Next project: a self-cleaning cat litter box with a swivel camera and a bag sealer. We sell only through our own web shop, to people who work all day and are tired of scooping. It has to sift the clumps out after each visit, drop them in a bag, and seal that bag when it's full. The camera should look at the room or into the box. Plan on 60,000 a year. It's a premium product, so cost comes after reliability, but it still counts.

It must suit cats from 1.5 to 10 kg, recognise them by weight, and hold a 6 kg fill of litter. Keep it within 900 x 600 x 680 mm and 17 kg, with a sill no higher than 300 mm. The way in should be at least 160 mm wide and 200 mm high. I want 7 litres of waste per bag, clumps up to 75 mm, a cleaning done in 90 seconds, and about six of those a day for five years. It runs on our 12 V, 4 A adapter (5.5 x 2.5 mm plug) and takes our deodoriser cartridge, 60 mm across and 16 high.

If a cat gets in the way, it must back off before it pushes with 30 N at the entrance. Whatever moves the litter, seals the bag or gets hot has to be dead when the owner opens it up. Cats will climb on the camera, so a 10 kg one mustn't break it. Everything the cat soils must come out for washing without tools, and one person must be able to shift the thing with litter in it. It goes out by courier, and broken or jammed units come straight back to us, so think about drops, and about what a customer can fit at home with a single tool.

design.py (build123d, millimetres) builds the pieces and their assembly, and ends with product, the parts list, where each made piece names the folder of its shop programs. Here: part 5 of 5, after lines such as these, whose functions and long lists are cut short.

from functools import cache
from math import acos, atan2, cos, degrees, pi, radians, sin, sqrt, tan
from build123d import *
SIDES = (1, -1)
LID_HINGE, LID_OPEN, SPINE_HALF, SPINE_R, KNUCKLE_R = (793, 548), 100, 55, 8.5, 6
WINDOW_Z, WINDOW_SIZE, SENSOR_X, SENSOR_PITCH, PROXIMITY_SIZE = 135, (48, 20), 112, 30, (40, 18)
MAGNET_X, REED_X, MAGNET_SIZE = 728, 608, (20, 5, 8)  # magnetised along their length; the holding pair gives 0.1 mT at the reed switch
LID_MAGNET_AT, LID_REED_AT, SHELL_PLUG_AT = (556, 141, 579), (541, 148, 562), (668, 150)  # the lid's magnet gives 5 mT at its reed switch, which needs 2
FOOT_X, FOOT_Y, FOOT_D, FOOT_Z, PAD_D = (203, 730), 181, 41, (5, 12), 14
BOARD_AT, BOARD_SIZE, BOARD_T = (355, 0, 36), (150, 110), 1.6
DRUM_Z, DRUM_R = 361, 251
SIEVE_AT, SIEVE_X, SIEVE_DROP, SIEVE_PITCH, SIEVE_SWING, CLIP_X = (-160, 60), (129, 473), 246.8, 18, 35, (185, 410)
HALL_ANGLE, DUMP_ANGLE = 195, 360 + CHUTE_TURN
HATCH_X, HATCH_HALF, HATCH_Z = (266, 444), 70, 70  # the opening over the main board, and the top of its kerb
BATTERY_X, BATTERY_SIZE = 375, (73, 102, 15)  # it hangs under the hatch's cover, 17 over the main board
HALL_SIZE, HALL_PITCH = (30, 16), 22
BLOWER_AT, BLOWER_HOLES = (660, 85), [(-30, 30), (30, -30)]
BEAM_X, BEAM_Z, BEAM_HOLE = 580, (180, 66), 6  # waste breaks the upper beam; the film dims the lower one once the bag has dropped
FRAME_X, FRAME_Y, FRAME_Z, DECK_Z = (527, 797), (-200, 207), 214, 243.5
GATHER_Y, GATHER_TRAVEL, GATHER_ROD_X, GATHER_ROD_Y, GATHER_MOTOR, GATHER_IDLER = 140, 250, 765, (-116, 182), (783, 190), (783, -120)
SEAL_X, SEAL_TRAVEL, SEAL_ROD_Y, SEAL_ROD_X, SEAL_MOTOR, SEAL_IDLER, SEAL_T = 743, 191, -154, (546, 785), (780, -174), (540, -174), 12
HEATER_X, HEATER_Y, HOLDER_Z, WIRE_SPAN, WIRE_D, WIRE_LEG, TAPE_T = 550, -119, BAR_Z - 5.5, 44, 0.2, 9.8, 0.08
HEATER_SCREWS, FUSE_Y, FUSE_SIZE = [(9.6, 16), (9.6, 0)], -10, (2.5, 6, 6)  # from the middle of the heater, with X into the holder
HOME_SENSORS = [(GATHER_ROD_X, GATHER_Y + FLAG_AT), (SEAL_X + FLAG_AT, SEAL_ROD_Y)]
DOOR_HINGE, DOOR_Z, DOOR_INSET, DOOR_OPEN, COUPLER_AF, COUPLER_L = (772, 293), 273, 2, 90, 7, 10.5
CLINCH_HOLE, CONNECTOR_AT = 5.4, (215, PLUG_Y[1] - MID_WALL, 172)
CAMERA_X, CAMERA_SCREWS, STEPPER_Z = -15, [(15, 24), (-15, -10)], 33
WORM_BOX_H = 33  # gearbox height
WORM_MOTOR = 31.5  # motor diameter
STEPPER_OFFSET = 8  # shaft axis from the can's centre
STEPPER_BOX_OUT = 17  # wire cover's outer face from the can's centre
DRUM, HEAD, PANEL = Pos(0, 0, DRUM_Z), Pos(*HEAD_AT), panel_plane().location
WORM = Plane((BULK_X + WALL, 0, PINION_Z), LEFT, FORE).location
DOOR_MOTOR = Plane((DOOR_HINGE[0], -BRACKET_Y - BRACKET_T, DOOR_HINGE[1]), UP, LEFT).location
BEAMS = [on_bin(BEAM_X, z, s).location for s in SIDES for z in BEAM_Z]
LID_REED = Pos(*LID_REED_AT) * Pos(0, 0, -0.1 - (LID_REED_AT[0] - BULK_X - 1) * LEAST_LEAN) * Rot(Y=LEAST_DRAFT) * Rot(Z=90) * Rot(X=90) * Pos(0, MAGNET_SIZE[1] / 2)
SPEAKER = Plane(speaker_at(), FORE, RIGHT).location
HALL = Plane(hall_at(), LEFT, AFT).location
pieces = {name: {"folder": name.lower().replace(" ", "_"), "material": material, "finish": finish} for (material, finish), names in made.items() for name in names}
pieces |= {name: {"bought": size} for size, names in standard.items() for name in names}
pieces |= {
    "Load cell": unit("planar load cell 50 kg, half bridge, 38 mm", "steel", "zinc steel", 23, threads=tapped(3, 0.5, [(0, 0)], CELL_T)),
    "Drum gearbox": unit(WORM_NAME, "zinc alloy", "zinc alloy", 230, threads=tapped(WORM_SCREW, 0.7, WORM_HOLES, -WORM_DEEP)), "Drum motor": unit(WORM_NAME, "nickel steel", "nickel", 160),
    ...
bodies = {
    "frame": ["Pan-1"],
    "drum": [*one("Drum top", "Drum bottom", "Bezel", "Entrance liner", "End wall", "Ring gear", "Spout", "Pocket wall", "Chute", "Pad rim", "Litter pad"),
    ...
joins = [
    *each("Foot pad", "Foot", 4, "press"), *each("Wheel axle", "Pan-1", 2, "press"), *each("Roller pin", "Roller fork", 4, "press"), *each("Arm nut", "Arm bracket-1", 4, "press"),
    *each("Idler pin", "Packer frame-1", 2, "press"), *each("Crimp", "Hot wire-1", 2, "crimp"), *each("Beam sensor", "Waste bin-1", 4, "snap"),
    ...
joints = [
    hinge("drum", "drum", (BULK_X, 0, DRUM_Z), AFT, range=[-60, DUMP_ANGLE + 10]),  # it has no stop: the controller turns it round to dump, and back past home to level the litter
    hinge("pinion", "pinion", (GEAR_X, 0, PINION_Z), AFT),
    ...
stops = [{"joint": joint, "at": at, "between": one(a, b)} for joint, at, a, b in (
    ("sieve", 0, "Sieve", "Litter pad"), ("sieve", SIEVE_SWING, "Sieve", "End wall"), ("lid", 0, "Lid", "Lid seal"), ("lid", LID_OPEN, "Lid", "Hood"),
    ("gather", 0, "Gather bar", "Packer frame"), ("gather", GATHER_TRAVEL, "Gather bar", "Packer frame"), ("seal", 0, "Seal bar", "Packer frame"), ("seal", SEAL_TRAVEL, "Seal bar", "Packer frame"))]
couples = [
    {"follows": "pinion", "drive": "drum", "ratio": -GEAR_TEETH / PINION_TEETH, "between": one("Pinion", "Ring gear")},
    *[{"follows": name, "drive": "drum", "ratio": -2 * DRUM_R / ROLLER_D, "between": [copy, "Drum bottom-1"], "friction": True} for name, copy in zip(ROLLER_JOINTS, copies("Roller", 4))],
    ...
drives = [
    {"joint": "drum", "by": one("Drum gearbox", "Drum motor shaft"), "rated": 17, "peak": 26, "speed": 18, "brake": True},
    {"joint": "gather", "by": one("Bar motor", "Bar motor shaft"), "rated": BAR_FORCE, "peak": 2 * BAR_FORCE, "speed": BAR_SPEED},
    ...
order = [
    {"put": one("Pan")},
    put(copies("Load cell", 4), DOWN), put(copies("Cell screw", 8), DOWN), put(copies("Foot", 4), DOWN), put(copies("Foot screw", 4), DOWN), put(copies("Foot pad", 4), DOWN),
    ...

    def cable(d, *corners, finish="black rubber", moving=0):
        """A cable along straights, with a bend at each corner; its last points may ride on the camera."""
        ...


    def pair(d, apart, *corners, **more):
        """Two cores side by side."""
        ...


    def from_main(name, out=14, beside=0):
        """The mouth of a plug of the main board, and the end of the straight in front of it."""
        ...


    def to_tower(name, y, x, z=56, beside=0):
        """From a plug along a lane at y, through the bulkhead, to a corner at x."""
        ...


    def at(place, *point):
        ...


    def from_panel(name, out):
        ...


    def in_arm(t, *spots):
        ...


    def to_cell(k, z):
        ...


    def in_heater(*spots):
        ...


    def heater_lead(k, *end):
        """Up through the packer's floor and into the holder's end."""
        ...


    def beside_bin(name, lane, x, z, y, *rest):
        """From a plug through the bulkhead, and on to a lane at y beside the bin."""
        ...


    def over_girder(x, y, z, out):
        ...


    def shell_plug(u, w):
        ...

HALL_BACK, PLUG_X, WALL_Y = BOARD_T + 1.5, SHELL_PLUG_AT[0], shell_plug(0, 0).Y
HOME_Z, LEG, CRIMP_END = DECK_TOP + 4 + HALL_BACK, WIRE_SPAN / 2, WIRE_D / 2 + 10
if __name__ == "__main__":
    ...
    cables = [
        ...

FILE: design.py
        cable(2.5, shell_plug(4, 14), shell_plug(4, 22), (PLUG_X - 16, WALL_Y, 170), (PLUG_X - 22, -231, 125), (600, -232, 125), (400, -232, 125), (280, -231, 100), (194, -231, 85), (150, -221, 85), (110, -186, 85),
              (92, -128, 85), (94, -25, 85), (SENSOR_X + 4, 0, 100), (SENSOR_X + 4, 0, WINDOW_Z - 9)),
        *pair(1.2, (0.7, 0.7, 0), *to_tower("lid switch", 68, 530), (530, 187, 56), (530, 187, 110), (520, 196, 130), (520, 196, 545), (532, 180, 565), (LID_REED_AT[0], 170, 564), at(LID_REED, MAGNET_SIZE[0] / 2, 0, 0)),
        *[cable(1.8, *to_tower("drum motor", -27 + s, 535, 80, 1.25 * s), (535, -27 + s, 125 + s), (528.5, -116 - s, 125 + s), at(WORM, -116 - s, -s * WORM_MOTOR * 0.33, -WORM_BOX_H / 2), at(WORM, -99, -s * WORM_MOTOR * 0.33, -WORM_BOX_H / 2), finish=finish)
          for s, finish in zip(SIDES, ("red rubber", "black rubber"))],
        cable(2.5, *to_tower("drum encoder", 72, 528, 62), (528, 72, 104), (528, -128, 104), at(WORM, -128, 0, -WORM_BOX_H / 2), at(WORM, -101.4, 0, -WORM_BOX_H / 2)),
        cable(3.5, *beside_bin("gather motor", 50, 542, 66, 178, (GATHER_MOTOR[0], 186, 100)), (*GATHER_MOTOR, 125), (*GATHER_MOTOR, FRAME_Z - 60)),
        cable(3.5, *beside_bin("seal motor", -47, 540, 80, -163, (SEAL_MOTOR[0], -170, 105)), (*SEAL_MOTOR, 128), (*SEAL_MOTOR, FRAME_Z - 60)),
        cable(3.5, *beside_bin("door motor", -64, 540, 56, -161, *over_girder(735, -161, 120, -206)), (735, -206, DOOR_HINGE[1]), (DOOR_HINGE[0], -200, DOOR_HINGE[1]), at(DOOR_MOTOR, 0, 0, -60)),
        heater_lead(-1, (12.5, LEG, 1), (CRIMP_END, LEG, 0)),
        heater_lead(0, (12.6, LEG, 1.5), (12.6, FUSE_Y + 2, 1.5), (WIRE_D / 2 + 2 + FUSE_SIZE[0], FUSE_Y + 2, 1.5)),
        cable(1.4, *in_heater((WIRE_D / 2 + 2 + FUSE_SIZE[0], FUSE_Y - 2, 0), (12.6, FUSE_Y - 2, 0), (12.6, -LEG, 0), (CRIMP_END, -LEG, 0)), finish="red rubber"),
        heater_lead(1, (10.5, LEG + 4, 3), (10, 8, 4), (5, 8, 7), (WIRE_D / 2 + 1.6, 8, 5)),
        cable(2.5, *beside_bin("blower", 36, 544, 50, 158, (606, 154, BLOWER_AT[1])), (BLOWER_AT[0] - 36, 152, BLOWER_AT[1])),
        *pair(1.4, (0, 0.7, 0), *from_main("battery", 8), (272, 20, HATCH_Z - 7.5), (BATTERY_X - BATTERY_SIZE[0] / 2, 20, HATCH_Z - 7.5)),  # long enough to lift the cover and unplug it
        *[cable(1.6, *to_tower("beams", 79 + 1.8 * k, 533 + 2 * k, 78, 3 - 2 * k), (533 + 2 * k, s * (168 + 2 * k), 78), (BEAM_X - 12, s * (168 + 2 * k), 78), at(BEAMS[k], 0, 0, 28), at(BEAMS[k], 0, 0, 12)) for k, s in enumerate((1, 1, -1, -1))],
        cable(3, *to_tower("drum home", -72, 532, 62), (532, -187, 62), (532, -187, 110), (521, -195, 135), (521, -195, 280), (532, -188, 294), at(HALL, 0, -26, 12), at(HALL, 0, -16, HALL_BACK), at(HALL, 0, -HALL_SIZE[1] / 2, HALL_BACK)),
        cable(3, *beside_bin("seal home", -76, 532, 56, -172, *over_girder(712, -172, 120, -206)), (712, -206, HOME_Z), (HOME_SENSORS[1][0], -196, HOME_Z), (HOME_SENSORS[1][0], SEAL_ROD_Y - HALL_SIZE[1] / 2, HOME_Z)),
        cable(3, *beside_bin("gather home", 64, 534, 56, 184, *over_girder(712, 184, 120, 213)), (712, 213, HOME_Z), (GATHER_ROD_X, 204, HOME_Z), (GATHER_ROD_X, HOME_SENSORS[0][1] + HALL_SIZE[1] / 2, HOME_Z)),
        *[cable(2, *from_main(f"cell {k}", 20), (FOOT_X[0], s * 75, BOARD_AT[2] + BOARD_T + 3), *to_cell(k, BOARD_AT[2] + BOARD_T + 3)) for k, s in zip((1, 2), SIDES)],
        *[cable(2, *to_tower(f"cell {k}", y, 527, 50), (527, y / abs(y) * 166.5, 50), *to_cell(k, 50)) for k, y in ((3, 76), (4, -80))],
        cable(4, *from_main("arm", 125), *over_girder(330, -180, 106, -214), (215, -214, 106), Vector(CONNECTOR_AT) + (0, -4.5, -12)),  # with slack to lift the arm and unplug it
        cable(4, Vector(CONNECTOR_AT) + (0, -4.5, 14), (215, -213, 198), *in_arm(15, (224, 215), (216, 255), (200, 294), (165, 320), (122, 324.5), (95, 325)), *from_panel("arm", 12)[::-1]),
        *pair(1.1, (0.45, 0, 0.45), *from_panel("speaker", 10), *in_arm(17, (100, 300), (135, 297), (165, 275), (180, 255)), at(SPEAKER, 0, -17, -4.5), at(SPEAKER, 0, -9, -4)),
        *pair(1.4, (0.7, 0.2, 0), *from_panel("camera", 12), at(PANEL, 36, 12, -21), at(PANEL, -26, -12, -23),
              *[at(HEAD, *p) for p in ((9, -63, -22), (8, -48, -22), *[(5, -49.3 * sin(radians(a)), -49.3 * cos(radians(a))) for a in (56, 44, 32, 20)],
                                       (1, -12, -54), (0, -8, -61), (0, 0, -60), (0, 0, -30), (-5, 0, -11), (CAMERA_X + BOARD_T, 0, -10))], moving=5),
        cable(3, *[at(HEAD, *p) for p in ((CAMERA_X + 4, 0, 2), (30, 0, 2), (34, 0, 17), (STEPPER_OFFSET + STEPPER_BOX_OUT, 0, 18))], moving=6),
    ]

    product = {
        "name": "Self-cleaning litter box", "yearly": 60000, "pieces": pieces, "bodies": bodies, "joins": joins, "joints": joints, "stops": stops, "couples": couples, "drives": drives, "order": order, "cables": cables,
        "tools": [{"on": "Litter pad-1", "at": [300, 0, DRUM_Z - DRUM_R + 4], "payload_kg": 6}],  # a full fill of litter
        "carries": [{"on": ["Drum bottom-1"], "newtons": 160}],  # a cat of 10 kg on 6 kg of litter
        "show": [{"move": {"pan": 180, "door": DOOR_OPEN}, "seconds": 0.8}, {"move": {"drum": 190}, "seconds": 1}, {"move": {"drum": 300, "sieve": SIEVE_SWING}, "seconds": 0.6},
                 {"move": {"drum": DUMP_ANGLE, "sieve": 0}, "seconds": 0.7}, {"move": {"drum": 360, "door": 0, "pan": 0}, "seconds": 0.6},
                 {"move": {"gather": GATHER_TRAVEL}, "seconds": 0.6}, {"move": {"seal": SEAL_TRAVEL}, "seconds": 0.6},
                 {"move": {"seal": 0, "gather": 0}, "seconds": 0.5}, {"move": {"lid": LID_OPEN, "door": DOOR_OPEN}, "seconds": 0.7}, {"move": {"lid": 0, "door": 0}, "seconds": 0.6}],
        "spec": {"size": [818, 532, 612], "grams": 15000, "volts": 12, "watts": 48, "hot": {"Hot wire-1": 220}},
    }
